**Kick-off: low-inertia AC servo motor, 100 mm frame**

Our packaging-machine customers start and stop light axes several times a second. They need a brushless servo motor that spends its torque on the load, not on its own rotor. We plan 10,000 a year, at a works cost of about 160 euros.

**Performance, on a 400 V class drive**
- 3.4 N m continuous at stall and 6.5 N m peak.
- 1.1 kW continuous at 3,300 rpm.
- Both continuous ratings hold in 40 °C air, on a bare aluminium plate of 305 x 305 x 13 mm.
- Rotor inertia below 1.3 kg cm², cogging below 2% of stall torque.
- No brake.

**Loads**
- 500 N sideways at the middle of the shaft end, with 100 N along the shaft either way.
- 20,000 h bearing life at top speed under both.

**It must fit**
- Flange IEC 60072 FF100: 80 j6 pilot, four 7 mm holes on a 100 mm circle, M6 screws put in from the motor's side.
- Plain shaft end 16 k6, ending 40 mm from the mounting face, with an M5 centre hole.
- A 17 x 47 x 7 lip seal that the customer may add. Without it, IP50.
- One M23 hybrid cable: three phases, earth and one data pair. Its outlet turns by hand through at least 270°.

**Room**
- Within a 105 mm square round the shaft, except for the cable outlet, which may stand 95 mm above the shaft's axis.
- Body at most 165 mm behind the mounting face. The outlet may swing past that.
- Mass below 3.5 kg.

**Signals and safety**
- Absolute angle within one turn, as RS-485 at 2.5 Mbit/s on the pair that brings 12 V.
- The drive must learn when the winding is too hot.
- Reinforced insulation between winding and signal circuits, to IEC 61800-5-1.

Processes and suppliers are open.

The designer's answer:

**What the numbers ask for**

At 3,300 rpm (346 rad/s), 1.1 kW is 3.2 N m, nearly the stall torque. Heat therefore governs both ratings. The side load acts 35.2 mm ahead of the front bearing's middle, and the bearings stand 96.8 mm apart. The front one carries 500 x 132 / 96.8 = 682 N and the rear one 182 N.

**Torque without inertia**

1. **A slim, long rotor.** Torque grows with diameter squared times length, inertia with the fourth power times length. At 40.5 mm over the magnets and 50 mm long, I get:
   - hubs 0.37, magnets 0.39, rings and band 0.05 kg cm²
   - shaft and bearing inner rings 0.27 kg cm²
   - together about 1.1 kg cm²

   A 50 mm rotor of equal torque would be 17 mm shorter, but would reach about 1.5 and miss the limit.

2. **Twelve teeth, eight poles, one coil per tooth.** The coil heads stand only 5.2 mm beyond the slot papers. A distributed winding spans a pole pitch, 23 mm at the middle of the slots. I reckon 15 mm heads for it, which would take the body from 150 to about 170 mm.

3. **84 turns of 0.56 mm wire, four coils in series.** I estimate 0.43 mWb in each tooth, still to be tested.
   - Voltage: 336 x 0.43 mWb x 1,382 rad/s is 200 V crest a phase, or 245 V rms between lines. A 400 V drive has room above that.
   - Current: 1.5 x 4 x 336 x 0.43 mWb gives 0.87 N m per ampere crest. I plan with 0.81 hot, so stall takes 4.2 A crest. For the peak I allow 8.5 A, since the teeth begin to saturate.
   - Loss: a phase has 336 x 0.14 m x 0.0175 / 0.246 = 3.3 ohms cold and about 5 hot. Stall costs 3 x 3.0² x 5 = 135 W.

4. **Two magnet rows, 7.5° apart.** Cogging repeats every 15°, so half a period cancels its main part. This costs 3% of torque. Both rows use one hub, turned face to face on a dowel. The magnets have crowned faces and are bonded, then banded with 0.25 mm glass tape, which carries no eddy currents. This leaves a 0.5 mm air gap.

**Getting 135 W out**

5. **Stator shrunk into an extruded 6063-T6 housing.** A die-cast pot would save one joint, but casting alloy conducts about half as well. At 160 °C the 80 mm bore grows 0.26 mm and clears the greatest interference of 0.14 mm.

6. **A key under the stack.** With 100 K of warming the bore outgrows the steel by 0.09 mm, more than the least interference of 0.026 mm. A bonded 2 x 2 mm key then holds the stator. Peak torque puts 6.5 / 0.040 = 163 N on it.

7. **A 10 mm flange, solid outside its spigot, gravity-cast in A356.** It takes heat to the plate. Pressure die-casting would trap pores in so thick a section. The housing's corners are cut in, so that a 10 mm M6 head clears by about 1 mm. The flange's own M4 screws sit off the diagonals for the same reason.

**Keeping the shaft in its place**

8. **A 6204 in front.** With 100 N of thrust and 75 N of preload its equivalent load is about 730 N. That gives (12.7 / 0.73)³ million turns, or 27,000 h. A 6203 would suit the 17 mm seal land, but gives about 12,000 h.

9. **The front bearing locates.** A screwed retainer clamps its outer ring against the flange's lip. A spring alone would yield, since 100 N of push exceeds its 75 N. The rear 6202 slides in its seat as the shaft warms, under a wave spring.

10. **C45 shaft.** The highest nominal bending stress is at the end of the seal land: 500 N x 26.7 mm on 17 mm diameter is 28 MPa. Even tripled for the notch, 84 MPa is well below the 250 MPa or so that C45 bears in rotating bending.

**Angle, heat signal and one cable**

11. **A magnetic encoder.** A 6 mm magnet turns 1.5 mm from a sensor chip. An optical unit would be more accurate, but I expect it to take about a third of the cost aim.

12. **A doubly insulated thermistor.** It lies on a coil head in a PTFE sheath inside a closed silicone-glass sleeve, and plugs into the encoder board.

13. **A bought swivelling M23 receptacle on the cover.** Three ETFE leads go to a 10 A plug on a ring board behind the coils, two to the encoder. Each of these lies in a loop, so it can be plugged with the cover held off. Two earth leads go to separate bare bosses, on shield and cover. A cap keeps the power leads off the encoder board.

**Making 10,000 a year**

- Housing: extruded, sawn, bored from both ends, broached. One profile carries grooves and screw lands.
- Cover and bearing shield: A380 die-castings with drafted ribs. The shield's seat and rim are turned in one chucking, so they run true.
- Laminations: M270-35A, progressive die, bonded with varnish.
- Hubs: pressed and sintered, bores finished.
- Shaft: turned, then ground between centres. Magnet holder and balancing rings: turned.
- Insulators, slot wedges and encoder cap: moulded in PPS-GF40, for heat.
- Retainer: stamped. Stator key: sawn from C45. Cover gasket: 1 mm silicone sponge, die-cut and squeezed to 0.7 mm.
- Bought: bearings, magnets, receptacle, plugs, thermistor, spring, O-rings and screws.

**Assembly and service**

1. Bond the stack, fit insulators and liners, wind, push in the wedges. Add thermistor, winding board and key, then varnish and test.
2. Drop the stator into the hot housing from behind.
3. Join the hubs on their dowel and press them on the shaft between the balancing rings. Bond and band the magnets, balance, and press on rear bearing and magnet holder.
4. Clamp the front bearing in the flange and press in the rotor, with the inner ring backed through the seal bore.
5. Lead this unit in from the front and drive four M4 screws.
6. Press in the shield with its spring. Screw on encoder board and cap, and store the commutation angle.
7. Screw the receptacle and its earth lead to the cover. Lay the gasket, connect the shield's earth and the plugs, and close the cover with four M3 screws.

For service, the cover comes off first and gives access to every plug and the encoder.

**Check against the brief**

- 3.4 N m at stall, 6.5 N m peak: to be tested. The peak current is within the plug's 10 A.
- 1.1 kW at 3,300 rpm on the bare plate: to be tested. I estimate 148 °C in the winding and 119 °C at the encoder, whose limit is 125 °C. This is the tightest margin, and 3.4 N m must not be held at top speed.
- 400 V class: 245 V induced at top speed by the estimated flux. The winding's own drop has to be added, once its inductance is measured.
- Inertia: met, about 1.1 kg cm².
- Cogging: estimated below 1%, to be tested.
- Bearing life: met for fatigue, 27,000 h. Grease life at an estimated 123 °C in the rear bearing is to be worked out with the bearing's maker, then tested.
- Bolt circle, shaft end and seal seat: met, with four 7 mm holes on 100 mm, 16 k6 ending at 40 mm with an M5 centre hole, and a 47 H8 bore. The seal's land on the shaft must still be hardened, to at least 45 HRC by DIN 3760. Pilot: met, turned to between 79.993 and 80.012 mm. A lower limit of 79.991 mm would miss j6 by 0.002 mm on its loose side.
- IP50: to be tested.
- Outlet: met, 325° of turn and 85 mm above the axis.
- Square: met, 94.2 mm over the screw lobes. Length: met, 150 mm.
- Mass: about 3.0 kg by estimate, to be weighed.
- Angle signal: provided, link to be tested. The brief sets no accuracy; it is the price of the magnetic encoder and must be measured.
- Winding heat signal: provided, from one coil. At stall another phase can run hotter, so the drive's trip level must be set for the worst rotor angle. Reinforced insulation: to be tested at 4 kV. Clearances and creepage distances are still to be checked, first at the receptacle, where power and data pins are 4.9 mm apart.
- No brake: met.
- Cost: not costed; quotes must be set against the 160 euros before release. The magnetic encoder and the single hub type serve it.

design.py (build123d, millimetres) builds the pieces and their assembly, and ends with product, the parts list, where each made piece names the folder of its shop programs. Its other words: bodies: what moves as one, the first standing still; joins: how the copies of a body hold; joints: a tree, each at 0 in the pose drawn; holds_by: the pair that keeps a setting, or hand, or load; flexible: thin and springy; stops: copies that meet at the end of a range; cables: drawn only; order: each copy with the way it comes from, and how far; show: about six seconds of the product at work; stands: false if it is held, hung or bolted down; mounted: what a wall, door or bench holds; in_place: wound, tied or threaded where it sits; carries: the load of its use; yearly: how many are made in a year; spec: the ratings, loads, sizes and flows of such a product; drives: what moves each axis; tools: tool points with their payload; tolerances: datums, sizes and fits that matter, by piece. Part 1 of 2:

FILE: design.py
"""Low-inertia AC servo motor, 100 mm frame: 12 teeth, 8 poles, 3.4 N m, 3300 rpm, one M23 receptacle.

The motor's pieces have z along the shaft toward the rear and y up. A size that ends in _AT is a distance behind the mounting face.
"""
from math import cos, lcm, radians, sin, tan

from build123d import *


LEAD_IN = 0.5
TAP_DRILL = {2.5: 2.05, 3: 2.5, 4: 3.3, 5: 4.2}
PITCH = {2.5: 0.45, 3: 0.5, 4: 0.7, 5: 0.8}
CLEAR = {2.5: 2.7, 3: 3.4, 4: 4.5}
DRILL_POINT, DRILL_PAST = 140, 2.5

# Front flange: IEC 60072 FF100
FLANGE_W, FLANGE_T, FLANGE_R, FLANGE_DRAFT = 89.4, 10, 6.5, 1.5
PILOT_D, PILOT_H = 80, 2.8  # j6
BOLT_CIRCLE, BOLT_D = 100, 7
LOBE_XY, LOBE_R, LOBE_BLEND = (23.2, 41.2), 5.9, 4
LOBE_BORE_D, LOBE_BORE_H, HOLE_CHAMFER = 8, 6.5, 0.3
RELIEF_D, RELIEF_H = 54, 0.3
SEAL_D, SEAL_CHAMFER = 47, 0.8  # H8, for the optional DIN 3760 seal 17 x 47 x 7
LIP_D, LIP_AT, LIP_BLEND = 36, 6.2, 1.5
HUB_D, HUB_SEAT_D = 55, 46.99  # M6
SPIGOT_D, SPIGOT_BORE, SPIGOT_END_AT = 80.96, 75, 15
POCKET_AT, CORE_DRAFT, CAST_R = 1.5, 3, 1.5
FLANGE_RIBS, RIB_W, RIB_END_AT = 8, 4, 11

# Bearings: bore, outside, width, inner ring, inner ring at the seal
FRONT_BEARING, FRONT_BEARING_AT = (20, 47, 14, 28.6, 25.6), 8.2  # 6204
REAR_BEARING, REAR_BEARING_AT = (15, 35, 11, 21.4, 20), 106.5  # 6202
WAVE_OUT, WAVE_IN, WAVE_T, WAVE_H, WAVES = 34.4, 29.4, 0.5, 2.7, 3  # 75 N in its gap of 2.5

# Retainer: the front bearing's outer ring stands proud of the hub, and four screws clamp it against the lip
RETAINER_AT = FRONT_BEARING_AT + FRONT_BEARING[2]
RETAINER_D, RETAINER_BORE, RETAINER_T, RETAINER_NIP = 68, 41, 2.5, 0.15  # the nip is more than the ring's width tolerance, and gives 4 kN
RETAINER_CIRCLE, RETAINER_BOSS_D, RETAINER_THREAD_L = 57, 7.5, 9
HUB_END_AT = RETAINER_AT - RETAINER_NIP

# Housing: a quarter of the extrusion, as corners (x, y, radius)
HOUSING_L = 100
SIDE_X, SIDE_Y, TOP_X, TOP_Y = 44.3, 27.5, 29.2, 44.7
GROOVE_FROM, GROOVE_ROOT, GROOVE_TO, GROOVE_H = 9.5, 15, 18.7, 3.1
HOUSING_QUARTER = [(SIDE_X, GROOVE_FROM, 1), (SIDE_X - GROOVE_H, GROOVE_ROOT, 1), (SIDE_X, GROOVE_TO, 0.6),
                   (SIDE_X, SIDE_Y, 1.2), (TOP_X, SIDE_Y, 7), (TOP_X, TOP_Y, 4.5)]
HOUSING_END_AT = FLANGE_T + HOUSING_L
EXTRUDED_BORE, STATOR_SEAT_D, REGISTER_D, REGISTER_L = 78.8, 80, 81, 6
RING_CORD, RING_RECESS_D, RING_RECESS_L = 1.5, 83.4, 2.1
FRONT_THREAD_L, REAR_THREAD_L = 14, 8

# Rear cover: quarters of its mouth and of its back, as corners (x, y, radius)
GASKET_T, GASKET_GAP, GASKET_BORE = 1, 0.7, 81.2  # sponge: 30% of squeeze takes about 200 N
COVER_AT, COVER_END_AT = HOUSING_END_AT + GASKET_GAP, 150
COVER_L, COVER_LAND, BEVEL_L, BEVEL_W = COVER_END_AT - COVER_AT, 2.4, 4, 1.4
COVER_MOUTH = [(SIDE_X, 28, 1.6), (40.5, 28.1, 9), (37.5, 28.5, 9), (TOP_X, 28.6, 7), (TOP_X, TOP_Y, 4.5)]
COVER_BACK = [(40.8, 15.6, 2.5), (33.2, 19.6, 6), (31.8, 25.6, 2), (25.5, 29.6, 6), (25.5, 44.2, 5)]
COVER_BACK_T, COVER_BORE, COVER_BORE_L = 3, 78, 2.5
ROOM_D, ROOM_TALL, ROOM_WIDE = (77, 73.2), ((52, 80), (44.6, 77.4)), ((78.6, 48), (74.4, 22))  # at the mouth and at the back
COVER_SCREW_XY, COVER_BOSS_D, COVER_SINK_D, COVER_SINK_H = (20.4, 39.1), (7, 8.8), 6, 6.4
STOP_RIB_W, STOP_RIB_Y = (5, 6.4), (34.4, 33)  # at the mouth and at the back
PAD_Y, PAD_W, PAD_R = 44.1, 28.6, 3.2
LEAD_HOLE_D, PAD_THREAD_L, PAD_DRILL_PAST = 16, 7, 1
BOND_BOSS_H, BOND_THREAD_L, BOND_DRILL_PAST = 9, 8, 1.5  # the cover's own earth boss
BOND_AT = COVER_END_AT - COVER_BACK_T - BOND_BOSS_H

# Shaft: IEC 60072 end 16 k6 with a DIN 332 M5 centre hole
SHAFT_D, SHAFT_OUT, SHAFT_CHAMFER, SEAL_LAND_D = 16, 40, 0.8, 17
CENTRE_THREAD_L, CENTRE_SINK_D = 12.5, 6.6
SEAT_FIT, SEAT_RAMP = 0.01, 1.5  # k6 on the end and under the rear bearing, m5 under the front one
SEAL_RAMP = 1.2  # ISO 6194-1 lead-in for the seal's lip, 22 degrees
COLLAR_D, CORE_SEAT_D, NECK_D, SHAFT_END_AT = 25, 22.04, 19, 118.5
STUB_HOLE_D, STUB_HOLE_L = 6, 9

# Stator
STACK_AT, LAMINATIONS, LAMINATION_T = 38, 143, 0.35
STACK_L = LAMINATIONS * LAMINATION_T
STACK_END_AT = STACK_AT + STACK_L
STATOR_D, STATOR_BORE, TEETH = 80.09, 42, 12
TOOTH_W, SHOE_X, YOKE_X, SLOT_MOUTH, SLOT_R = 5.4, 22.3, 35.5, 2.4, 0.5
HALF_SLOT = 180 / TEETH
LINER_T, LINER_R, LINER_FLAP = 0.25, 0.3, 2  # the flaps cover the shoes to their tips
INSULATOR_D, INSULATOR_BORE, INSULATOR_T, INSULATOR_WALL, MOULD_DRAFT = 78.2, 42.2, 3.5, 1.6, 0.6
GATE_FLAT_X = 38.6
LINER_L = STACK_L + 2 * INSULATOR_T  # 3.5 of creepage past each end of the stack
WEDGE_W, WEDGE_T, BLADE_T, BLADE_PLAY, WEDGE_LEAD = 5.3, 0.9, (1.3, 1), 0.3, 0.5
FENCE_D, FENCE_T, FENCE_H, HORN_T, HORN_W = 76.6, 1.5, 8.5, 1.6, 5.2
POST_R, POST_D, POST_H, POST_HOLE, POST_HOLE_L, POST_START = 37.3, 4.4, 12.5, 1.85, 6, 60
# The needle's lane is as wide as the slot's mouth; copper fills 49% of the 42 mm2 that this leaves for a coil's side
TURNS, WIRE_D = 84, 0.56
COIL_FROM, COIL_TO, COIL_GAP, COIL_HEAD = 23.5, 35, SLOT_MOUTH, 5.2
FIRST_COIL, LINK_R, LINK_SLEEVE_D = 120, (29, 27, 25), 1.6  # the links keep clear of the power header's pins

# Thermistor: it lies across one coil's head in a closed sleeve, which runs on through board and shield
PROBE_ANGLE, PROBE_X, PROBE_D, PROBE_L, PROBE_HOLE = 270, 32, 2.2, 7, 4.5
SLEEVE_D, SLEEVE_BEND, SLEEVE_RISE, SLEEVE_TIP = 3.2, 3, 18, 2
PROBE_XY = (-PROBE_L / 2 - SLEEVE_BEND, -PROBE_X)

# Key under the stator, DIN 6880 2 x 2: pressed into the stack, it leads it into the hot housing and is bonded in the broached keyway,
# so that the stator has no play when heat eases its shrink fit. Its tail clocks the shield in an open notch, whatever the stack's height
KEY_T, KEY_R, KEY_L, KEY_FROM_R, KEY_LEAD = 2, 0.25, 71, 39, 45
KEY_NOTCH_W, KEY_SLOT_W, KEYWAY_R, EXTRUDED_KEYWAY = 1.94, 2.02, 41.1, (1.4, 40.6)
KEY_PASS_W, KEY_PASS_R = 2.4, 38.6

# Rotor: crowned magnets, and two rows that stand half a cogging period apart, leave under 1% of cogging
POLES, HUBS, HUB_L, HUB_FLATS, CORE_BORE = 8, 2, 25, 33, 22
CORE_END_AT = STACK_AT + HUBS * HUB_L
ROTOR_D, MAGNET_W, MAGNET_CROWN, BAND_T = 40.5, 11.2, 14, 0.25
SKEW = 360 / lcm(TEETH, POLES) / HUBS
DOWEL_D, DOWEL_L, DOWEL_R, DOWEL_HOLE, DOWEL_HOLE_L = 2, 8, 14.2, 2.05, 4.3
DOWEL_ANGLE = 180 / POLES + SKEW / 2  # face to face on their dowel, two like hubs stand skewed
BALANCE_D, BALANCE_T, BALANCE_BORE = 39, 3, 21.98  # still 0.03 tight at 120 C

# Winding board
BOARD_T = 1.6
WINDING_BOARD_AT, WINDING_BOARD_D, WINDING_BOARD_BORE, WINDING_BOARD_HOLE = STACK_END_AT + POST_H, 79.2, 40, 2.4
BOARD_NOTCH_R = 2.5
WIRE_PAD_R, WIRE_HOLE, START_PADS, STAR_PADS = 30, 1, (125, 145, 165), (5, 25, 45)
POWER_XY, POWER_PITCH, HEADER_HOLE = (0, 29), 7.92, 1.7

# Headers and plugs: width, depth, height, and the plug's height above it. No plug enters another's header
POWER_HEADER, SIGNAL_HEADER, HEAT_HEADER = (21, 8.5, 11, 5.5), (8, 4.5, 6, 2.5), (7.4, 5.8, 6, 2.5)
CRIMP_DEPTH, POWER_CAVITY, SIGNAL_CAVITY = 6, 3, 1.3
CATCH_H, CATCH_DOWN, LATCH_T, LATCH_GAP, LATCH_TAB = 0.5, 2.5, 0.7, 0.6, 3

# Bearing shield: its rim is a light press fit, and the cover clamps it on the housing's shoulder, bare metal on bare metal.
# The fit closes the F6 seat by 0.012 at most, so the rear bearing still slides
SHIELD_REGISTER_L = 4
SHIELD_AT, SHIELD_FLANGE_H = HOUSING_END_AT - SHIELD_REGISTER_L, SHIELD_REGISTER_L + GASKET_GAP
SHIELD_D, SHIELD_PILOT_D, SHIELD_RIM_BORE, SHIELD_RIM_H, SHIELD_WEB = 81.04, 77.94, 73.6, SHIELD_FLANGE_H + COVER_BORE_L - 0.2, 3.5
SHIELD_HUB_D, SHIELD_HUB_H, SHIELD_SEAT_D, SHIELD_SEAT_L, SHIELD_HOLE_D = 42, 16.5, 35.025, 14, 20
WINDOW_W, WINDOW_H, WINDOW_R = 24, 11, 2
LATCH_BAY_W, LATCH_BAY_H, LATCH_BAY_R = 9, 7, 1  # room for the power plug's latch to swing, from the window's middle
SHIELD_RIBS, SHIELD_RIB_H = (45, 135, 180, 225, 315), 6.5
EARTH_XY, EARTH_BOSS_D, EARTH_BOSS_H, LUG_T, LUG_L = (29.5, 0), 9, 9.5, 0.8, 14
WASHER_T = 0.5
STAND_R, STAND_D, STAND_H, STAND_START, STAND_THREAD_L = 17.6, 5.4, 23, 30, 5.5

# Magnetic absolute encoder
ENCODER_AT, ENCODER_D = SHIELD_AT + STAND_H, 44
SENSOR_H, SENSOR_GAP, SENSE_MAGNET_D, SENSE_MAGNET_T = 1.2, 1.5, 6, 3
HOLDER_D, HOLDER_L = 10, ENCODER_AT - SENSOR_H - SENSOR_GAP - SHAFT_END_AT
STUB_D, STUB_L, HOLDER_POCKET_D = 6.02, 7, 6.1
CAP_H, CAP_WALL, CAP_POST_D, CAP_WINDOW = 6, 1.5, 5.6, (20, 10.4)
DATA_XY, HEAT_XY, DATA_PITCH, HEAT_PITCH = (4.8, 13), (-4.8, 13), 4, 2.5  # the line takes the outer two of three ways

# Receptacle M23 x 1, angled and swivelling: z up from its pad, mouth toward -y
SWIVEL_AT, SWIVEL_RANGE = 133.5, (-180, 145)
BASE_W, BASE_T, BASE_HOLES, BASE_H, BASE_CONE_D, BASE_CONE_H = 28, 4, 22.6, 13, 37, 10.5
NECK_OUT, JOURNAL_D, JOURNAL_L = 24, 20, 7
PAD_RING_D, PAD_GROOVE_W, PAD_GROOVE_H = 19, 2, 1.15
STOP_ARC, STOP_H = 15, 2
ELBOW_H, ELBOW_D, ELBOW_FRONT, ELBOW_BACK, ELBOW_BORE = 27, 26, 21, 13.5, 19.8
ELBOW_BACK_R, SPANNER_PAD_Y, SPANNER_PAD = 10, -9.5, (4, 9)
ROOF_W, ROOF_H = 11, 13.5
ROOF_BOSS_D, ROOF_BOSS_Y, ROOF_BOSS_H, INDEX_RIB = 7, 8, 0.4, (1.6, 3)
THREAD_END, RUN_OUT_W, RUN_OUT_H = 12, 1, 0.5
MOUTH, MOUTH_D, THREAD_D, COLLAR_OUT = 38.3, 21.2, 23, 25.2
INSERT_BORE, INSERT_DEPTH, INSERT_L = 17.8, 12, 20
INSERT_KEY_BORE, INSERT_KEYS = 15.8, ((30, 3.2), (90, 4.6), (153, 3.6), (240, 8), (325, 4))  # angle and width: a plug enters one way only
POWER_PIN_D, POWER_PIN_R, POWER_PINS = 2, 5.8, (0, 60, 120, 180)  # U, V, W, earth
DATA_PIN_D, DATA_PIN_R, DATA_PINS = 1, 6.8, (270, 300)
PIN_SET_BACK, PIN_L = 1, 23

# Service loops of the leads inside the cover
LOOP_R, LOOP_STEP, LOOP_BEND, POWER_LOOP, EARTH_LOOP, DATA_LOOP = 32, 2.4, 7, (135, 210), (50, -42), (14.5, -12)
BUNDLE = [(-3, 1), (0.5, 0.5), (1, 3), (2, -2.5), (2.5, 2.5), (-2.5, -2), (3.2, 0)]  # each lead, beside and behind the swivel's axis
EARTH_LOOP_AT = 128

AXIS_H = LOBE_XY[1] + LOBE_R
ON_FLOOR = (Align.CENTER, Align.CENTER, Align.MIN)
HANGING = (Align.CENTER, Align.CENTER, Align.MAX)


def turned(x, y, angle):
    a = radians(angle)
    return x * cos(a) - y * sin(a), x * sin(a) + y * cos(a)


def slope(length, angle):
    return length * tan(radians(angle))


BOLTS = [turned(BOLT_CIRCLE / 2, 0, 45 + 90 * k) for k in range(4)]
LOBES = [turned(*LOBE_XY, 90 * k) for k in range(4)]
CORNERS = [(1, 1), (-1, 1), (-1, -1), (1, -1)]
COVER_SCREWS = [(i * COVER_SCREW_XY[0], j * COVER_SCREW_XY[1]) for i, j in CORNERS]
BASE_SCREWS = [(i * BASE_HOLES / 2, j * BASE_HOLES / 2) for i, j in CORNERS]
POSTS = [turned(POST_R, 0, POST_START + 120 * k) for k in range(3)]
HEADER_PINS = [(POWER_XY[0] + k * POWER_PITCH, POWER_XY[1]) for k in (-1, 0, 1)]
RETAINER_SCREWS = [turned(RETAINER_CIRCLE / 2, 0, 45 + 90 * k) for k in range(4)]
DOWEL_XY = turned(DOWEL_R, 0, DOWEL_ANGLE)
STANDS = [turned(STAND_R, 0, STAND_START + 120 * k) for k in range(3)]


def all_round(quarter):
    """The corners of an outline that is symmetric about both axes."""
    half = quarter + [(-x, y, r) for x, y, r in reversed(quarter)]
    return half + [(-x, -y, r) for x, y, r in half]


def outline(corners, plane=Plane.XY):
    """A face through corners (x, y) or (x, y, radius)."""
    area = sum(a[0] * b[1] - a[1] * b[0] for a, b in zip(corners, corners[1:] + corners[:1]))
    with BuildSketch(plane) as sketch:
        Polygon(*[c[:2] for c in (corners if area > 0 else corners[::-1])], align=None)
        for x, y, radius in (c for c in corners if len(c) == 3):
            fillet(sketch.vertices().sort_by_distance((x, y, 0))[0], radius)
    return sketch.sketch


def blind_hole(d, length, drill, past=DRILL_PAST):
    """A tapped or reamed hole from z = 0 toward -z, with the drilled hole and its point beyond."""
    point = slope(drill / 2, 90 - DRILL_POINT / 2)
    with BuildPart() as hole:
        revolve(outline([(0, 0), (d / 2, 0), (d / 2, -length), (drill / 2, -length), (drill / 2, -length - past), (0, -length - past - point)], Plane.XZ), Axis.Z)
    return hole.part


def rib(inner, outer, foot, top):
    """A cast rib along x."""
    with BuildPart() as web:
        half = RIB_W / 2 - slope(top - foot, CORE_DRAFT)
        extrude(outline([(-RIB_W / 2, foot), (RIB_W / 2, foot), (half, top, 0.8), (-half, top, 0.8)], Plane.YZ.offset(inner)), amount=outer - inner)
    return web.part


def flange_outline():
    with BuildSketch() as sketch:
        RectangleRounded(FLANGE_W, FLANGE_W, FLANGE_R)
        with Locations(*LOBES):
            Circle(LOBE_R)
        roots = [v for v in sketch.vertices() if abs(max(abs(v.X), abs(v.Y)) - FLANGE_W / 2) < 0.01 and min(abs(v.X), abs(v.Y)) < LOBE_XY[0] + LOBE_R]
        fillet(roots, LOBE_BLEND)
    return sketch.sketch


def flange_pockets():
    """The ribbed hollow between the bearing hub and the spigot."""
    top = HUB_END_AT + 1
    with BuildPart() as pockets:
        revolve(outline([(HUB_D / 2 + slope(HUB_END_AT - POCKET_AT, FLANGE_DRAFT), POCKET_AT, CAST_R),
                         (SPIGOT_BORE / 2 - slope(SPIGOT_END_AT - POCKET_AT, CORE_DRAFT), POCKET_AT, CAST_R),
                         (SPIGOT_BORE / 2 + slope(top - SPIGOT_END_AT, CORE_DRAFT), top),
                         (HUB_D / 2 - slope(top - HUB_END_AT, FLANGE_DRAFT), top)], Plane.XZ), Axis.Z)
        web = rib(HUB_D / 2 - 1, SPIGOT_BORE / 2 + 1, POCKET_AT - 1, RIB_END_AT)
        with PolarLocations(0, FLANGE_RIBS, 180 / FLANGE_RIBS):
            add(web, mode=Mode.SUBTRACT)
        # Bosses for the retainer's screws
        with Locations(*[(x, y, 0) for x, y in RETAINER_SCREWS]):
            Cone(RETAINER_BOSS_D / 2 + slope(top, FLANGE_DRAFT), RETAINER_BOSS_D / 2, top, align=ON_FLOOR, mode=Mode.SUBTRACT)
    return pockets.part


def make_front_flange():
    seat, relief = HUB_SEAT_D / 2, RELIEF_H - PILOT_H
    retainer_hole = blind_hole(3, RETAINER_THREAD_L, TAP_DRILL[3])
    with BuildPart() as flange:
        extrude(flange_outline(), amount=FLANGE_T, taper=FLANGE_DRAFT)
        # Pilot, spigot and bearing hub
        Cylinder(PILOT_D / 2, PILOT_H, align=HANGING)
        chamfer(flange.edges().group_by(Axis.Z)[0], LEAD_IN)
        Cylinder(SPIGOT_D / 2, SPIGOT_END_AT, align=ON_FLOOR)
        chamfer(flange.edges().group_by(Axis.Z)[-1], LEAD_IN)
        Cylinder(RETAINER_D / 2, HUB_END_AT, align=ON_FLOOR)
        add(flange_pockets(), mode=Mode.SUBTRACT)
        # Seal bore, lip and bearing seat
        revolve(outline([(0, -PILOT_H), (RELIEF_D / 2, -PILOT_H), (RELIEF_D / 2 - RELIEF_H, relief), (SEAL_D / 2 + SEAL_CHAMFER, relief),
                         (SEAL_D / 2, relief + SEAL_CHAMFER), (SEAL_D / 2, LIP_AT, LIP_BLEND), (LIP_D / 2, LIP_AT), (LIP_D / 2, FRONT_BEARING_AT),
                         (seat, FRONT_BEARING_AT, 0.4), (seat, HUB_END_AT - LEAD_IN), (seat + LEAD_IN, HUB_END_AT), (0, HUB_END_AT)], Plane.XZ),
                Axis.Z, mode=Mode.SUBTRACT)
        with Locations(*[(x, y, HUB_END_AT) for x, y in RETAINER_SCREWS]):
            add(retainer_hole, mode=Mode.SUBTRACT)
        # Mounting holes, and sunk holes for the housing screws
        with Locations(*[Location((x, y, 0), (180, 0, 0)) for x, y in BOLTS]):
            CounterSinkHole(BOLT_D / 2, BOLT_D / 2 + HOLE_CHAMFER, FLANGE_T, 90)
        with Locations(*[Location((x, y, 0), (180, 0, 0)) for x, y in LOBES]):
            CounterSinkHole(LOBE_BORE_D / 2, LOBE_BORE_D / 2 + HOLE_CHAMFER, LOBE_BORE_H, 90)
            Hole(CLEAR[4] / 2, FLANGE_T)
    return flange.part


def make_bearing_retainer():
    with BuildPart() as retainer:
        Cylinder(RETAINER_D / 2, RETAINER_T, align=ON_FLOOR)
        Hole(RETAINER_BORE / 2)
        with Locations(*RETAINER_SCREWS):
            Hole(CLEAR[3] / 2)
    return retainer.part


def extruded_bore():
    """The extrusion's hollow, with a groove along its bottom that guides the broach."""
    with BuildSketch() as bore:
        Circle(EXTRUDED_BORE / 2)
        RectangleRounded(*EXTRUDED_KEYWAY, 0.4, align=(Align.CENTER, Align.MAX))
    return bore.sketch


def make_housing():
    shoulder, end = STACK_AT - FLANGE_T, HOUSING_L
    register, seat = REGISTER_D / 2, STATOR_SEAT_D / 2
    front_hole, rear_hole = blind_hole(4, FRONT_THREAD_L, TAP_DRILL[4]), blind_hole(3, REAR_THREAD_L, TAP_DRILL[3])
    with BuildPart() as housing:
        extrude(outline(all_round(HOUSING_QUARTER)), amount=HOUSING_L)
        extrude(extruded_bore(), amount=HOUSING_L, mode=Mode.SUBTRACT)
        Box(KEY_SLOT_W, KEYWAY_R, HOUSING_L, align=(Align.CENTER, Align.MAX, Align.MIN), mode=Mode.SUBTRACT)
        # O-ring recess, front register, stator seat and rear register
        revolve(outline([(0, 0), (RING_RECESS_D / 2 + HOLE_CHAMFER, 0), (RING_RECESS_D / 2, HOLE_CHAMFER), (RING_RECESS_D / 2, RING_RECESS_L),
                         (register, RING_RECESS_L), (register, REGISTER_L), (EXTRUDED_BORE / 2, REGISTER_L), (EXTRUDED_BORE / 2, shoulder),
                         (seat, shoulder), (seat, end - SHIELD_REGISTER_L), (register, end - SHIELD_REGISTER_L), (register, end - LEAD_IN),
                         (register + LEAD_IN, end), (0, end)], Plane.XZ), Axis.Z, mode=Mode.SUBTRACT)
        with Locations(*[Location((x, y, 0), (180, 0, 0)) for x, y in LOBES]):
            add(front_hole, mode=Mode.SUBTRACT)
        with Locations(*[(x, y, end) for x, y in COVER_SCREWS]):
            add(rear_hole, mode=Mode.SUBTRACT)
    return housing.part


def make_cover_gasket():
    with BuildPart() as gasket:
        extrude(outline(all_round(HOUSING_QUARTER)), amount=GASKET_T)
        Hole(GASKET_BORE / 2)
        with Locations(*COVER_SCREWS):
            Hole(CLEAR[3] / 2)
    return gasket.part


def cover_skin():
    """The cover's outside: a short land, then flanks that sweep in toward the back."""
    with BuildPart() as skin:
        for z, quarter, inset in ((0, COVER_MOUTH, 0), (COVER_LAND, COVER_MOUTH, 0), (COVER_L - BEVEL_L, COVER_BACK, 0), (COVER_L, COVER_BACK, BEVEL_W)):
            section = outline(all_round(quarter))
            with BuildSketch(Plane.XY.offset(z)):
                add(section)
                if inset:
                    offset(amount=-inset)
        loft(ruled=True)
    return skin.part


def cover_room(stock=0):
    """The cover's hollow, less four screw bosses, four ribs and the earth boss."""
    levels = (Plane.XY, Plane.XY.offset(COVER_L - COVER_BACK_T))
    with BuildPart() as room:
        Cone(ROOM_D[0] / 2, ROOM_D[1] / 2, COVER_L - COVER_BACK_T, align=ON_FLOOR)
        for sizes in (ROOM_TALL, ROOM_WIDE):
            for level, size in zip(levels, sizes):
                with BuildSketch(level):
                    RectangleRounded(*size, 3)
            loft(ruled=True)
        for (x, y), (i, j) in zip(COVER_SCREWS, CORNERS):
            for level, d in zip(levels, COVER_BOSS_D):
                with BuildSketch(level):
                    with Locations((x + i * d / 2, y + j * d / 2)):
                        RectangleRounded(2 * d, 2 * d, d / 2)
            loft(ruled=True, mode=Mode.SUBTRACT)
        fillet(room.edges().group_by(Axis.Z)[-1], 1)
        # The upper two ribs keep the receptacle's threads blind
        for i, j in CORNERS:
            for level, w, y in zip((Plane.XY, Plane.XY.offset(COVER_L)), STOP_RIB_W, STOP_RIB_Y):
                with BuildSketch(level):
                    with Locations((i * BASE_HOLES / 2, j * TOP_Y)):
                        RectangleRounded(w, 2 * (TOP_Y - y), CAST_R)
            loft(ruled=True, mode=Mode.SUBTRACT)
        with Locations((*EARTH_XY, COVER_L - COVER_BACK_T)):
            Cone(EARTH_BOSS_D / 2 - slope(stock, CORE_DRAFT), EARTH_BOSS_D / 2 + slope(BOND_BOSS_H, CORE_DRAFT), BOND_BOSS_H + stock, align=HANGING, mode=Mode.SUBTRACT)
    return room.part


def make_rear_cover():
    pad = Plane((0, PAD_Y, SWIVEL_AT - COVER_AT), x_dir=(1, 0, 0), z_dir=(0, 1, 0))
    screw_hole = blind_hole(3, PAD_THREAD_L, TAP_DRILL[3], PAD_DRILL_PAST)
    earth_hole = blind_hole(4, BOND_THREAD_L, TAP_DRILL[4], BOND_DRILL_PAST)
    with BuildPart() as cover:
        add(cover_skin())
        add(cover_room(), mode=Mode.SUBTRACT)
        # Register for the shield's pilot
        revolve(outline([(0, 0), (COVER_BORE / 2 + HOLE_CHAMFER, 0), (COVER_BORE / 2, HOLE_CHAMFER), (COVER_BORE / 2, COVER_BORE_L), (0, COVER_BORE_L)], Plane.XZ),
                Axis.Z, mode=Mode.SUBTRACT)
        with Locations(*[(x, y, COVER_L) for x, y in COVER_SCREWS]):
            CounterBoreHole(CLEAR[3] / 2, COVER_SINK_D / 2, COVER_SINK_H)
        with Locations(Location((*EARTH_XY, BOND_AT - COVER_AT), (180, 0, 0))):
            add(earth_hole, mode=Mode.SUBTRACT)
        # Level pad for the receptacle, open to the back
        with BuildSketch(pad):
            with Locations((0, -PAD_W / 2)):
                RectangleRounded(PAD_W, 2 * PAD_W, PAD_R)
        extrude(amount=TOP_Y - PAD_Y, mode=Mode.SUBTRACT)
        with Locations(pad):
            Hole(LEAD_HOLE_D / 2, PAD_THREAD_L)
            with Locations(*BASE_SCREWS):
                add(screw_hole, mode=Mode.SUBTRACT)
    return cover.part


def shield_hollow(stock=0):
    """What the die leaves open behind the shield's web: all but the hub, ribs, bosses and rim."""
    top = STAND_H + 2
    with BuildPart() as hollow:
        revolve(outline([(0, SHIELD_HUB_H), (SHIELD_HUB_D / 2, SHIELD_HUB_H),
                         (SHIELD_HUB_D / 2 + slope(SHIELD_HUB_H - SHIELD_WEB, FLANGE_DRAFT), SHIELD_WEB, 1),
                         (SHIELD_RIM_BORE / 2 - slope(SHIELD_RIM_H - SHIELD_WEB, CORE_DRAFT), SHIELD_WEB, 1),
                         (SHIELD_RIM_BORE / 2 + slope(top - SHIELD_RIM_H, CORE_DRAFT), top), (0, top)], Plane.XZ), Axis.Z)
        web = rib(SHIELD_HUB_D / 2 - 1, SHIELD_RIM_BORE / 2 + 1, SHIELD_WEB - 1, SHIELD_RIB_H)
        with Locations(*[Rot(0, 0, angle) for angle in SHIELD_RIBS]):
            add(web, mode=Mode.SUBTRACT)
        for places, d, foot, head in ((STANDS, STAND_D, SHIELD_HUB_H, STAND_H), ([EARTH_XY], EARTH_BOSS_D, SHIELD_WEB, EARTH_BOSS_H)):
            with Locations(*[(x, y, foot) for x, y in places]):
                Cone(d / 2 + slope(head - foot, CORE_DRAFT), d / 2 - slope(stock, CORE_DRAFT), head - foot + stock, align=ON_FLOOR, mode=Mode.SUBTRACT)
        # Windows for the power plug and the thermistor's leads
        with BuildSketch(Plane.XY.offset(-1)):
            with GridLocations(0, 2 * POWER_XY[1], 1, 2):
                RectangleRounded(WINDOW_W, WINDOW_H, WINDOW_R)
            with Locations(POWER_XY):
                RectangleRounded(LATCH_BAY_W, LATCH_BAY_H, LATCH_BAY_R, align=(Align.CENTER, Align.MIN))
        extrude(amount=SHIELD_WEB + 3, taper=-CORE_DRAFT)
        # Notch for the key's tail
        extrude(outline(key_notch(KEY_T + 0.15, KEY_PASS_R), Plane.XY.offset(-1)), amount=SHIELD_RIM_H + 3, taper=-1)
    return hollow.part


def make_bearing_shield():
    seat, rim, pilot, hub = SHIELD_SEAT_D / 2, SHIELD_D / 2, SHIELD_PILOT_D / 2, SHIELD_RIM_BORE / 2 - 1
    stand_hole = blind_hole(2.5, STAND_THREAD_L, TAP_DRILL[2.5], 3 * PITCH[2.5])
    with BuildPart() as shield:
        revolve(outline([(seat + LEAD_IN, 0), (rim - 0.2, 0), (rim, LEAD_IN), (rim, SHIELD_FLANGE_H), (pilot, SHIELD_FLANGE_H), (pilot, SHIELD_RIM_H - LEAD_IN),
                         (pilot - LEAD_IN, SHIELD_RIM_H), (hub, SHIELD_RIM_H), (hub, STAND_H), (SHIELD_HOLE_D / 2, STAND_H),
                         (SHIELD_HOLE_D / 2, SHIELD_SEAT_L), (seat, SHIELD_SEAT_L), (seat, LEAD_IN)], Plane.XZ), Axis.Z)
        add(shield_hollow(), mode=Mode.SUBTRACT)
        with Locations(*[(x, y, STAND_H) for x, y in STANDS]):
            add(stand_hole, mode=Mode.SUBTRACT)
        with Locations(EARTH_XY):
            Hole(4 / 2)
    return shield.part


def shaft_steps():
    """The shaft's outline as (diameter, z): from the drive end to the collar, and from the rear end to the collar."""
    front_seat, rear_seat, core_from, core_to = FRONT_BEARING[0] + SEAT_FIT, REAR_BEARING[0] + SEAT_FIT, STACK_AT - BALANCE_T, CORE_END_AT + BALANCE_T
    front = [(SHAFT_D - 2 * SHAFT_CHAMFER, -SHAFT_OUT), (SHAFT_D + SEAT_FIT, SHAFT_CHAMFER - SHAFT_OUT), (SHAFT_D + SEAT_FIT, -PILOT_H),
             (SEAL_LAND_D, SEAL_RAMP - PILOT_H), (SEAL_LAND_D, FRONT_BEARING_AT - SEAT_RAMP), (front_seat, FRONT_BEARING_AT), (front_seat, RETAINER_AT),
             (COLLAR_D - 2 * LEAD_IN, RETAINER_AT), (COLLAR_D, RETAINER_AT + LEAD_IN)]
    rear = [(rear_seat - 2 * LEAD_IN, SHAFT_END_AT), (rear_seat, SHAFT_END_AT - 1), (rear_seat, REAR_BEARING_AT), (NECK_D, REAR_BEARING_AT),
            (NECK_D, core_to + 2), (CORE_SEAT_D - 2 * LEAD_IN, core_to + 2), (CORE_SEAT_D, core_to + LEAD_IN), (CORE_SEAT_D, core_from), (COLLAR_D, core_from)]
    return front, rear


def make_shaft():
    front, rear = shaft_steps()
    centre_hole, stub_hole = blind_hole(5, CENTRE_THREAD_L, TAP_DRILL[5]), blind_hole(STUB_HOLE_D, STUB_HOLE_L, STUB_HOLE_D - 0.2)
    with BuildPart() as shaft:
        revolve(outline([(0, -SHAFT_OUT), *[(d / 2, z) for d, z in front + rear[::-1]], (0, SHAFT_END_AT)], Plane.XZ), Axis.Z)
        with Locations(Location((0, 0, -SHAFT_OUT), (180, 0, 0))):
            add(centre_hole, mode=Mode.SUBTRACT)
            CounterSinkHole(1, CENTRE_SINK_D / 2, 5, 60)
        with Locations((0, 0, SHAFT_END_AT)):
            add(stub_hole, mode=Mode.SUBTRACT)
            CounterSinkHole(1, STUB_HOLE_D / 2 + LEAD_IN, 5, 60)
    return shaft.part


def make_rotor_hub():
    with BuildPart() as hub:
        with BuildSketch() as flats:
            RegularPolygon(HUB_FLATS / 2, POLES, major_radius=False, rotation=180 / POLES)
            fillet(flats.vertices(), 1)
        extrude(amount=HUB_L)
        Hole(CORE_BORE / 2)
        chamfer(hub.edges().filter_by(GeomType.CIRCLE).group_by(SortBy.RADIUS)[-1], LEAD_IN)
        with Locations((*DOWEL_XY, HUB_L)):
            CounterSinkHole(DOWEL_HOLE / 2, DOWEL_HOLE / 2 + HOLE_CHAMFER, DOWEL_HOLE_L, 90)
    return hub.part


def make_hub_dowel():
    with BuildPart() as dowel:
        Cylinder(DOWEL_D / 2, DOWEL_L, align=ON_FLOOR)
        chamfer(dowel.edges().filter_by(GeomType.CIRCLE), 0.2)
    return dowel.part


def make_rotor_magnet():
    with BuildPart() as magnet:
        with BuildSketch():
            with Locations((ROTOR_D / 2 - MAGNET_CROWN, 0)):
                Circle(MAGNET_CROWN)
            with Locations((HUB_FLATS / 2, 0)):
                Rectangle(ROTOR_D, MAGNET_W, align=(Align.MIN, Align.CENTER), mode=Mode.INTERSECT)
        extrude(amount=HUB_L)
    return magnet.part


def make_rotor_band():
    # Drawn tight over the crowns of one row of magnets
    with BuildPart() as band:
        with BuildSketch():
            for over, mode in ((BAND_T, Mode.ADD), (0, Mode.SUBTRACT)):
                with BuildSketch(mode=mode) as wrap:
                    RegularPolygon(ROTOR_D / 2 - MAGNET_CROWN + (MAGNET_CROWN + over) / cos(radians(180 / POLES)), POLES)
                    fillet(wrap.vertices(), MAGNET_CROWN + over)
        extrude(amount=HUB_L)
    return band.part


def make_balancing_ring():
    with BuildPart() as ring:
        Cylinder(BALANCE_D / 2, BALANCE_T, align=ON_FLOOR)
        Hole(BALANCE_BORE / 2)
        chamfer(ring.edges().group_by(Axis.Z)[0], LEAD_IN)
    return ring.part


def slot_wall(inset=0):
    """Half a slot, from the shoe round to the middle of the yoke, beside the tooth that lies on +x."""
    shoe, yoke, flank = SHOE_X + inset, YOKE_X - inset, TOOTH_W / 2 + inset
    return [(shoe, flank), (yoke, flank), (yoke, slope(yoke, HALF_SLOT))]


def whole_slot(half):
    """Corners beside the tooth on +x, turned and mirrored into a slot that lies on +x."""
    side = [(*turned(x, y, -HALF_SLOT), *rest) for x, y, *rest in half]
    return side + [(x, -y, *rest) for x, y, *rest in side[-2::-1]]


def slot_corners():
    mouth = [(x, slope(x, HALF_SLOT) - SLOT_MOUTH / 2 / cos(radians(HALF_SLOT))) for x in (STATOR_BORE / 2 - 2, SHOE_X)]
    return whole_slot([(*p, SLOT_R) for p in mouth + slot_wall()])


def key_notch(width, floor):
    """Corners of a notch for the key, in a rim's lowest point."""
    return [(x, -y, 0.1 * width) for x, y in ((-width / 2, floor), (-width / 2, KEYWAY_R), (width / 2, KEYWAY_R), (width / 2, floor))]


def make_stator_key():
    # The nose is cut on a slant, so that it finds the keyway
    with BuildPart() as key:
        with BuildSketch():
            RectangleRounded(KEY_T, KEY_T, KEY_R)
        extrude(amount=KEY_L)
        split(bisect_by=Plane((0, 0, slope(KEY_T / 2, KEY_LEAD)), z_dir=(slope(1, KEY_LEAD), 0, 1)))
    return key.part


def toothed_ring(outside, bore):
    slot = outline(slot_corners())
    with BuildSketch() as ring:
        Circle(outside / 2)
        Circle(bore / 2, mode=Mode.SUBTRACT)
        with PolarLocations(0, TEETH, HALF_SLOT):
            add(slot, mode=Mode.SUBTRACT)
    return ring.sketch


def make_stator_lamination():
    with BuildPart() as lamination:
        extrude(toothed_ring(STATOR_D, STATOR_BORE), amount=LAMINATION_T)
        extrude(outline(key_notch(KEY_NOTCH_W, KEY_FROM_R)), amount=LAMINATION_T, mode=Mode.SUBTRACT)
    return lamination.part


def make_slot_liner():
    tip = TOOTH_W / 2 + LINER_FLAP
    outer = whole_slot([(SHOE_X, tip), *[(*p, LINER_R + LINER_T) for p in slot_wall()]])
    inner = whole_slot([(SHOE_X + LINER_T, tip), *[(*p, LINER_R) for p in slot_wall(LINER_T)]])
    with BuildPart() as liner:
        extrude(outline(outer + inner[::-1]), amount=LINER_L)
    return liner.part


def wedge_seat(y):
    """How far out a liner's flap lies, at y beside the middle of its slot."""
    return (SHOE_X + LINER_T) / cos(radians(HALF_SLOT)) - slope(y, HALF_SLOT)


def make_slot_wedge():
    # Pushed into the needle's lane after winding: the foot shuts the slot over both flaps, the blade parts the two phases
    edge, root, tip = WEDGE_W / 2, BLADE_T[0] / 2, (YOKE_X - LINER_T) / cos(radians(HALF_SLOT)) - BLADE_PLAY
    side = [(wedge_seat(edge), edge), (wedge_seat(edge) + WEDGE_T, edge - slope(WEDGE_T, CORE_DRAFT)), (wedge_seat(root) + WEDGE_T, root), (tip, BLADE_T[1] / 2)]
    with BuildPart() as wedge:
        extrude(outline([(wedge_seat(0), 0), *side, *[(x, -y) for x, y in side[::-1]]]), amount=LINER_L)
        extrude(outline([(wedge_seat(edge), 0), (tip, WEDGE_LEAD), (tip, LINER_L - WEDGE_LEAD), (wedge_seat(edge), LINER_L)], Plane.XZ),
                amount=WEDGE_W, both=True, mode=Mode.INTERSECT)
    return wedge.part


def tooth_pockets():
    """What is cored out of an insulator's teeth, from the stack's side."""
    with BuildPart() as pockets:
        with BuildSketch():
            with PolarLocations((COIL_FROM + COIL_TO) / 2, TEETH):
                SlotOverall(COIL_TO - COIL_FROM, TOOTH_W - 2 * INSULATOR_WALL)
        extrude(amount=INSULATOR_T - INSULATOR_WALL, taper=CORE_DRAFT)
    return pockets.part


def insulator_ring():
    """What both insulators share: cored teeth, notches, fence and horns."""
    lean = slope(FENCE_H - INSULATOR_T, MOULD_DRAFT)
    with BuildPart() as insulator:
        extrude(toothed_ring(INSULATOR_D, INSULATOR_BORE), amount=INSULATOR_T, taper=MOULD_DRAFT)
        add(tooth_pockets(), mode=Mode.SUBTRACT)
        for side in (1, -1):
            extrude(outline([(x, side * y, r) for x, y, r in key_notch(KEY_PASS_W, KEY_PASS_R)]), amount=INSULATOR_T, taper=-MOULD_DRAFT, mode=Mode.SUBTRACT)
        # A fence outside the coil heads, and inside each a horn that keeps the wire off the wedge's way
        revolve(outline([(FENCE_D / 2 - FENCE_T, INSULATOR_T), (FENCE_D / 2, INSULATOR_T), (FENCE_D / 2 - lean, FENCE_H),
                         (FENCE_D / 2 - FENCE_T + lean, FENCE_H)], Plane.XZ), Axis.Z)
        with BuildSketch(Plane.XY.offset(INSULATOR_T)):
            with PolarLocations(COIL_FROM - HORN_T / 2, TEETH):
                Rectangle(HORN_T, HORN_W)
        extrude(amount=FENCE_H - INSULATOR_T, taper=MOULD_DRAFT)
    return insulator.part


def make_front_insulator():
    # A flat keeps the gate's vestige clear of the housing's shoulder
    with BuildPart() as insulator:
        add(insulator_ring())
        split(bisect_by=Plane((-GATE_FLAT_X, 0, 0), z_dir=(1, 0, -slope(1, MOULD_DRAFT))))
    return insulator.part


def make_end_insulator():
    # The rear insulator, with posts for the winding board
    with BuildPart() as insulator:
        add(insulator_ring())
        with Locations(*POSTS):
            Cone(POST_D / 2 + slope(POST_H, MOULD_DRAFT), POST_D / 2, POST_H, align=ON_FLOOR)
        with Locations(*[(x, y, POST_H) for x, y in POSTS]):
            Hole(POST_HOLE / 2, POST_HOLE_L)
    return insulator.part


def make_coil():
    with BuildPart() as coil:
        for x in (COIL_FROM, COIL_TO):
            half = slope(x, HALF_SLOT) - COIL_GAP / 2 / cos(radians(HALF_SLOT))
            with BuildSketch(Plane.YZ.offset(x)):
                RectangleRounded(2 * half, LINER_L + 2 * COIL_HEAD, 4.5)
        loft(ruled=True)
        Box(STATOR_D, TOOTH_W + 2 * LINER_T, LINER_L, mode=Mode.SUBTRACT)
    return coil.part


def make_thermistor():
    # The bead in its own shrunk-on PTFE sheath
    with BuildPart() as probe:
        Cylinder(PROBE_D / 2, PROBE_L, rotation=(0, 90, 0))
    return probe.part


def make_thermistor_sleeve():
    # The second layer of insulation: silicone on glass braid, sealed at its tip
    end, rise = PROBE_L / 2, PROBE_XY[0]
    with BuildPart() as sleeve:
        with BuildLine(Plane.XZ):
            FilletPolyline((end, 0), (rise, 0), (rise, SLEEVE_RISE), radius=SLEEVE_BEND)
        with BuildSketch(Plane.YZ.offset(end)):
            Circle(SLEEVE_D / 2)
            Circle(PROBE_D / 2, mode=Mode.SUBTRACT)
        sweep()
        with BuildSketch(Plane.YZ.offset(end)):
            Circle(SLEEVE_D / 2)
        extrude(amount=SLEEVE_TIP)
    return sleeve.part


def make_winding_board():
    with BuildPart() as board:
        Cylinder(WINDING_BOARD_D / 2, BOARD_T, align=ON_FLOOR)
        Hole(WINDING_BOARD_BORE / 2)
        with Locations((0, -WINDING_BOARD_D / 2)):
            Hole(BOARD_NOTCH_R)
        with Locations(*POSTS):
            Hole(WINDING_BOARD_HOLE / 2)
        with Locations(PROBE_XY):
            Hole(PROBE_HOLE / 2)
        with Locations(*HEADER_PINS):
            Hole(HEADER_HOLE / 2)
        with Locations(*[turned(WIRE_PAD_R, 0, angle) for angle in START_PADS + STAR_PADS]):
            Hole(WIRE_HOLE / 2)
    return board.part


def make_encoder_board():
    with BuildPart() as board:
        Cylinder(ENCODER_D / 2, BOARD_T, align=ON_FLOOR)
        with Locations(*STANDS):
            Hole(CLEAR[2.5] / 2)
    return board.part


def make_encoder_cap():
    # Keeps the power leads off the encoder board
    rim, roof = ENCODER_D / 2, CAP_H - CAP_WALL
    with BuildPart() as cap:
        revolve(outline([(rim - CAP_WALL, 0), (rim, 0), (rim - slope(CAP_H, 1), CAP_H, 1.5), (0, CAP_H), (0, roof),
                         (rim - CAP_WALL - slope(roof, 1), roof, 0.5)], Plane.XZ), Axis.Z)
        with BuildSketch():
            with PolarLocations(STAND_R + 0.5, len(STANDS), STAND_START):
                SlotOverall(CAP_POST_D + 1, CAP_POST_D)
        extrude(amount=roof + 0.5, taper=-1)
        with Locations(*STANDS):
            Hole(CLEAR[2.5] / 2)
        with BuildSketch(Plane.XY.offset(roof - 0.1)):
            with Locations((0, DATA_XY[1])):
                RectangleRounded(*CAP_WINDOW, 2)
        extrude(amount=2 * CAP_WALL, taper=-CORE_DRAFT, mode=Mode.SUBTRACT)
    return cap.part


def make_magnet_holder():
    with BuildPart() as holder:
        Cylinder(HOLDER_D / 2, HOLDER_L, align=ON_FLOOR)
        Cylinder(STUB_D / 2, STUB_L, align=HANGING)
        chamfer(holder.edges().group_by(Axis.Z)[0], LEAD_IN)
        with Locations((0, 0, HOLDER_L)):
            Hole(HOLDER_POCKET_D / 2, SENSE_MAGNET_T)
        chamfer(holder.edges().group_by(Axis.Z)[-1].sort_by(SortBy.RADIUS)[0], HOLE_CHAMFER)
    return holder.part


def make_encoder_magnet():
    with BuildPart() as magnet:
        Cylinder(SENSE_MAGNET_D / 2, SENSE_MAGNET_T, align=ON_FLOOR)
        chamfer(magnet.edges().filter_by(GeomType.CIRCLE), 0.2)
    return magnet.part


def make_inner_ring(bore, outside, width, land, lip):
    side = [(bore / 2, 0.6), (bore / 2 + 0.6, 0), (lip / 2, 0), (lip / 2, 1), (land / 2, 1)]
    with BuildPart() as ring:
        revolve(outline(side + [(r, width - z) for r, z in side[::-1]], Plane.XZ), Axis.Z)
    return ring.part


def make_outer_ring(bore, outside, width, land, lip):
    # With its two sunk rubber seals
    side = [(outside / 2, 0.6), (outside / 2 - 0.6, 0), (outside / 2 - 3, 0), (outside / 2 - 3, 0.3), (lip / 2 + 1, 0.3),
            (lip / 2 + 0.7, 0.6), (lip / 2 + 0.05, 0.6), (lip / 2 + 0.05, 0.95), (land / 2 + 0.05, 0.95)]
    with BuildPart() as ring:
        revolve(outline(side + [(r, width - z) for r, z in side[::-1]], Plane.XZ), Axis.Z)
    return ring.part


def make_wave_spring():
    with BuildPart() as spring:
        for start in (0, 180):
            for angle in range(start, start + 181, 10):
                rise = (WAVE_H - WAVE_T) * (1 - cos(radians(WAVES * angle))) / 2
                with BuildSketch(Plane((0, 0, rise), x_dir=(*turned(1, 0, angle), 0), z_dir=(*turned(0, -1, angle), 0))):
                    with Locations((WAVE_IN / 2, 0)):
                        Rectangle((WAVE_OUT - WAVE_IN) / 2, WAVE_T, align=Align.MIN)
            loft()
    return spring.part


def make_o_ring(bore):
    with BuildPart() as ring:
        Torus((bore + RING_CORD) / 2, RING_CORD / 2)
    return ring.part


def make_cap_screw(d, length):
    head, key = {2.5: (4.5, 2), 3: (5.5, 2.5), 4: (7, 3)}[d]
    with BuildPart() as screw:
        Cylinder(head / 2, d, align=ON_FLOOR)
        Cylinder(d / 2, length, align=HANGING)
        chamfer(screw.edges().group_by(Axis.Z)[-1] + screw.edges().group_by(Axis.Z)[0], d / 10)
        with BuildSketch(Plane.XY.offset(d)):
            RegularPolygon(key / 2, 6, major_radius=False)
        extrude(amount=-0.55 * d, mode=Mode.SUBTRACT)
    return screw.part


def make_button_screw(d, length, head, height, key):
    with BuildPart() as screw:
        Cylinder(head / 2, height, align=ON_FLOOR)
        fillet(screw.edges().group_by(Axis.Z)[-1], 0.8 * height)
        Cylinder(d / 2, length, align=HANGING)
        with BuildSketch(Plane.XY.offset(height)):
            RegularPolygon(key / 2, 6, major_radius=False)
        extrude(amount=-0.65 * height, mode=Mode.SUBTRACT)
    return screw.part


def make_pan_screw(d, length, head, height):
    with BuildPart() as screw:
        Cylinder(head / 2, height, align=ON_FLOOR)
        fillet(screw.edges().group_by(Axis.Z)[-1], height / 2)
        Cylinder(d / 2, length, align=HANGING)
        with BuildSketch(Plane.XY.offset(height)):
            Rectangle(d, d / 5)
            Rectangle(d / 5, d)
        extrude(amount=-0.6 * height, mode=Mode.SUBTRACT)
    return screw.part


def make_earth_lug():
    with BuildPart() as lug:
        with BuildSketch():
            Circle(4)
            Rectangle(3.6, LUG_L, align=(Align.CENTER, Align.MIN))
            Circle(4.3 / 2, mode=Mode.SUBTRACT)
        extrude(amount=LUG_T)
        with BuildSketch(Plane.XZ.offset(-LUG_L)):
            with Locations((0, 2)):
                Circle(1.8)
                Circle(1.05, mode=Mode.SUBTRACT)
        extrude(amount=6)
    return lug.part


def make_earth_washer():
    with BuildPart() as washer:
        Cylinder(9 / 2, WASHER_T, align=ON_FLOOR)
        Hole(4.3 / 2)
    return washer.part


def make_header(width, depth, height, grip):
    """A shrouded header with a keyway in one wall and a ramped catch on the other."""
    with BuildPart() as header:
        Box(width, depth, height, align=ON_FLOOR)
        with Locations((0, 0, height)):
            Box(width - 1.2, depth - 1.2, height - 1.5, align=HANGING, mode=Mode.SUBTRACT)
        with Locations((0, -depth / 2, height)):
            Box(width / 4 + 0.2, 2, height - 1.5, align=HANGING, mode=Mode.SUBTRACT)
        extrude(outline([(depth / 2, height - 1), (depth / 2, height - CATCH_DOWN), (depth / 2 + CATCH_H, height - CATCH_DOWN)], Plane.YZ), amount=width / 6, both=True)
    return header.part

def make_plug(width, depth, height, grip, ways, pitch, cavity):
    """The crimp housing for that header, with its key, its thumb latch and a cavity for each lead."""
    face, arm, hook, tab = depth / 2 - 0.65, depth / 2 + LATCH_GAP, height - CATCH_DOWN - 0.05, height + grip + LATCH_TAB
    with BuildPart() as plug:
        with Locations((0, 0, height)):
            Box(width, depth, grip, align=ON_FLOOR)
            Box(width - 1.3, 2 * face, height - 1.5, align=HANGING)
        with Locations((0, -face, height)):
            Box(width / 4, 1.2, height - 1.5, align=HANGING)
        # The latch rocks on a web: a thumb on the tab lifts its hook off the header's catch
        extrude(outline([(arm, hook - 1.2), (arm - CATCH_H, hook), (arm, hook), (arm, height + 1), (depth / 2, height + 1), (depth / 2, height + 1.5),
                         (arm, height + 1.5), (arm, tab), (arm + LATCH_T, tab), (arm + LATCH_T, hook - 1.2)], Plane.YZ), amount=width / 6, both=True)
        with Locations((0, 0, height + grip)):
            with GridLocations(pitch, 0, ways, 1):
                Hole(cavity / 2, CRIMP_DEPTH)
    return plug.part


def stop_sector(start, arc, outside):
    """A sector round the swivel's journal: the elbow's stop lug, or the track that it runs in."""
    plane = Plane((0, 0, BASE_H - JOURNAL_L), x_dir=(*turned(1, 0, start), 0), z_dir=(*turned(0, -1, start), 0))
    with BuildPart() as sector:
        revolve(outline([(JOURNAL_D / 2 - 1, 0), (outside, 0), (outside, STOP_H), (JOURNAL_D / 2 - 1, STOP_H)], plane), Axis.Z, arc)
    return sector.part


def make_receptacle_base():
    with BuildPart() as base:
        revolve(outline([(0, 0), (BASE_W, 0), (BASE_W, BASE_T), (BASE_CONE_D / 2, BASE_T), (NECK_OUT / 2 + 0.5, BASE_CONE_H),
                         (NECK_OUT / 2, BASE_CONE_H), (NECK_OUT / 2, BASE_H - 0.3), (NECK_OUT / 2 - 0.3, BASE_H), (0, BASE_H)], Plane.XZ), Axis.Z)
        with BuildSketch():
            RectangleRounded(BASE_W, BASE_W, 3)
        extrude(amount=BASE_H, mode=Mode.INTERSECT)
        with Locations(*[(x, y, BASE_H) for x, y in BASE_SCREWS]):
            CounterBoreHole(3.2 / 2, 2.9, BASE_H - BASE_T)
        with Locations((0, 0, BASE_H)):
            CounterBoreHole(LEAD_HOLE_D / 2, JOURNAL_D / 2, JOURNAL_L)
        add(stop_sector(SWIVEL_RANGE[0], SWIVEL_RANGE[1] - SWIVEL_RANGE[0] + STOP_ARC, JOURNAL_D / 2 + 0.7), mode=Mode.SUBTRACT)
        with BuildSketch():
            Circle((PAD_RING_D + RING_CORD + PAD_GROOVE_W) / 2)
            Circle((PAD_RING_D + RING_CORD - PAD_GROOVE_W) / 2, mode=Mode.SUBTRACT)
        extrude(amount=PAD_GROOVE_H, mode=Mode.SUBTRACT)
    return base.part


def make_receptacle_elbow():
    back = Plane((0, ELBOW_BACK, ELBOW_H), x_dir=(1, 0, 0), z_dir=(0, -1, 0))
    eave = turned(ELBOW_D / 2 - 0.1, 0, 35)
    with BuildPart() as elbow:
        # Barrel with a roof that rises toward the back
        with BuildSketch(back):
            Circle(ELBOW_D / 2)
        extrude(amount=ELBOW_BACK + ELBOW_FRONT)
        chamfer(elbow.edges().filter_by(GeomType.CIRCLE), 0.4)
        loft([outline([(-eave[0] + inset, eave[1]), (eave[0] - inset, eave[1]), (ROOF_W / 2 - inset, top, 2), (inset - ROOF_W / 2, top, 2)], back.offset(along))
              for along, inset, top in ((0.5, 0, ROOF_H), (ELBOW_BACK + ELBOW_FRONT - 0.5, 2, ELBOW_D / 2 + 0.1))], ruled=True)
        # The back is rounded in plan
        with BuildSketch():
            with Locations((0, ELBOW_BACK - 0.6)):
                RectangleRounded(ELBOW_D + 0.4, 2 * MOUTH, ELBOW_BACK_R, align=(Align.CENTER, Align.MAX))
        extrude(amount=2 * ELBOW_H, mode=Mode.INTERSECT)
        # A low round boss on the roof, and an index rib at its front
        with BuildSketch(Plane.XY.offset(ELBOW_H)):
            with Locations((0, ROOF_BOSS_Y)):
                Circle(ROOF_BOSS_D / 2)
        extrude(amount=ROOF_H + ROOF_BOSS_H)
        with Locations((0, 1 - ELBOW_FRONT, ELBOW_H)):
            Box(*INDEX_RIB, ROOF_H - 0.1, align=(Align.CENTER, Align.MIN, Align.MIN))
        # Spanner pads on both sides
        with BuildSketch(Plane.YZ):
            with Locations((SPANNER_PAD_Y, ELBOW_H)):
                RectangleRounded(*SPANNER_PAD, 1.5)
        extrude(amount=ELBOW_D / 2 + 0.2, both=True)
        # Neck, journal and stop lug
        with Locations((0, 0, BASE_H)):
            Cylinder(NECK_OUT / 2, ELBOW_H - BASE_H, align=ON_FLOOR)
            Cylinder(JOURNAL_D / 2 - 0.02, JOURNAL_L, align=HANGING)
        add(stop_sector(0, STOP_ARC, JOURNAL_D / 2 + 0.6))
        # Way for the leads
        Cylinder(LEAD_HOLE_D / 2, ELBOW_H, align=ON_FLOOR, mode=Mode.SUBTRACT)
        with BuildSketch(back.offset(4.5)):
            Circle(ELBOW_BORE / 2)
        extrude(amount=ELBOW_BACK + ELBOW_FRONT, mode=Mode.SUBTRACT)
    return elbow.part


def make_receptacle_barrel():
    # z runs inward from the mouth
    length, nose, thread, collar = MOUTH - ELBOW_FRONT, MOUTH_D / 2, THREAD_D / 2, COLLAR_OUT / 2
    with BuildPart() as barrel:
        revolve(outline([(ELBOW_BORE / 2, 0), (nose - 0.3, 0), (nose, 0.3), (nose, 4, 12), (thread, 9, 8), (thread, THREAD_END),
                         (thread - RUN_OUT_H, THREAD_END), (thread - RUN_OUT_H, THREAD_END + RUN_OUT_W), (thread, THREAD_END + RUN_OUT_W),
                         (collar - 0.4, 13.6, 1), (collar, length), (ELBOW_BORE / 2, length)], Plane.XZ), Axis.Z)
        # Three flats break the thread for the quick-lock nut
        with PolarLocations(thread + 0.6, 3, 90):
            Box(2, 12, 12.5, align=ON_FLOOR, mode=Mode.SUBTRACT)
    return barrel.part


def make_receptacle_insert():
    with BuildPart() as insert:
        with Locations((0, 0, 0.3)):
            Cylinder(ELBOW_BORE / 2, INSERT_L, align=ON_FLOOR)
        with BuildSketch():
            Circle(INSERT_BORE / 2)
            for angle, width in INSERT_KEYS:
                Rectangle(INSERT_BORE, width, -angle, align=(Align.MAX, Align.CENTER), mode=Mode.SUBTRACT)
            Circle(INSERT_KEY_BORE / 2)
        extrude(amount=INSERT_DEPTH, mode=Mode.SUBTRACT)
        for d, r, angles in ((POWER_PIN_D, POWER_PIN_R, POWER_PINS), (DATA_PIN_D, DATA_PIN_R, DATA_PINS)):
            with Locations(*[turned(-r, 0, -a) for a in angles]):
                Hole(d / 2)
    return insert.part


def make_pin(d):
    with BuildPart() as pin:
        Cylinder(d / 2, PIN_L, align=ON_FLOOR)
        fillet(pin.edges().group_by(Axis.Z)[0], 0.4 * d)
    return pin.part


MOTOR = Location(Plane((0, 0, AXIS_H), x_dir=(-1, 0, 0), z_dir=(0, 1, 0)))
PAD = Location((0, SWIVEL_AT, AXIS_H + PAD_Y))
FLIP = Rot(180, 0, 0)
MOUTH_AT, MOUTH_Y = SWIVEL_AT - MOUTH, PAD_Y + ELBOW_H
POWER_AT, SIGNAL_AT, EARTH_AT = WINDING_BOARD_AT + BOARD_T, ENCODER_AT + BOARD_T, SHIELD_AT + EARTH_BOSS_H
COIL_END_AT = STACK_END_AT + INSULATOR_T + COIL_HEAD
PROBE_AT = COIL_END_AT + SLEEVE_D / 2
PINS = [turned(-POWER_PIN_R, 0, -a) for a in POWER_PINS] + [turned(-DATA_PIN_R, 0, -a) for a in DATA_PINS]


def at(z, x=0, y=0, turn=0):
    """A place in the motor: z behind the mounting face, x and y off the shaft."""
    return MOTOR * Location((x, y, z), (0, 0, turn))


def via(x, y, z, way=None, body="frame"):
    """A cable's point and heading, from the motor's coordinates."""
    point = [body, [round(-x, 2), round(z, 2), round(AXIS_H + y, 2)]]
    return point + [[round(-way[0], 3), round(way[2], 3), round(way[1], 3)]] if way else point


REARWARD, FORWARD, DOWN, UP = (0, 0, 1), (0, 0, -1), (0, -1, 0), (0, 1, 0)


def from_pin(pin, lead=None):
    """A lead from a pin, round the elbow and down the swivel, bundled about its axis so that it only twists."""
    x, behind = BUNDLE[lead or pin]
    return [via(PINS[pin][0], MOUTH_Y + PINS[pin][1], MOUTH_AT + PIN_SET_BACK + PIN_L, REARWARD, "receptacle"),
            via(x, PAD_Y + BASE_H + 4, SWIVEL_AT + behind, DOWN, "receptacle"), via(x, PAD_Y - 4, SWIVEL_AT + behind, DOWN)]


def round_encoder(r, first, last, z):
    """Points on an arc about the shaft, from one angle to another."""
    count = max(round(abs(last - first) / 30), 1)
    angles = [first + (last - first) * k / count for k in range(count + 1)]
    return [via(*turned(r, 0, a), z, (*turned(0, 1 if last > first else -1, a), 0)) for a in angles]


def into_plug(x, y, top):
    """A lead's end: down a plug's cavity to its crimp contact."""
    return [via(x, y, top, FORWARD), via(x, y, top - CRIMP_DEPTH, FORWARD)]
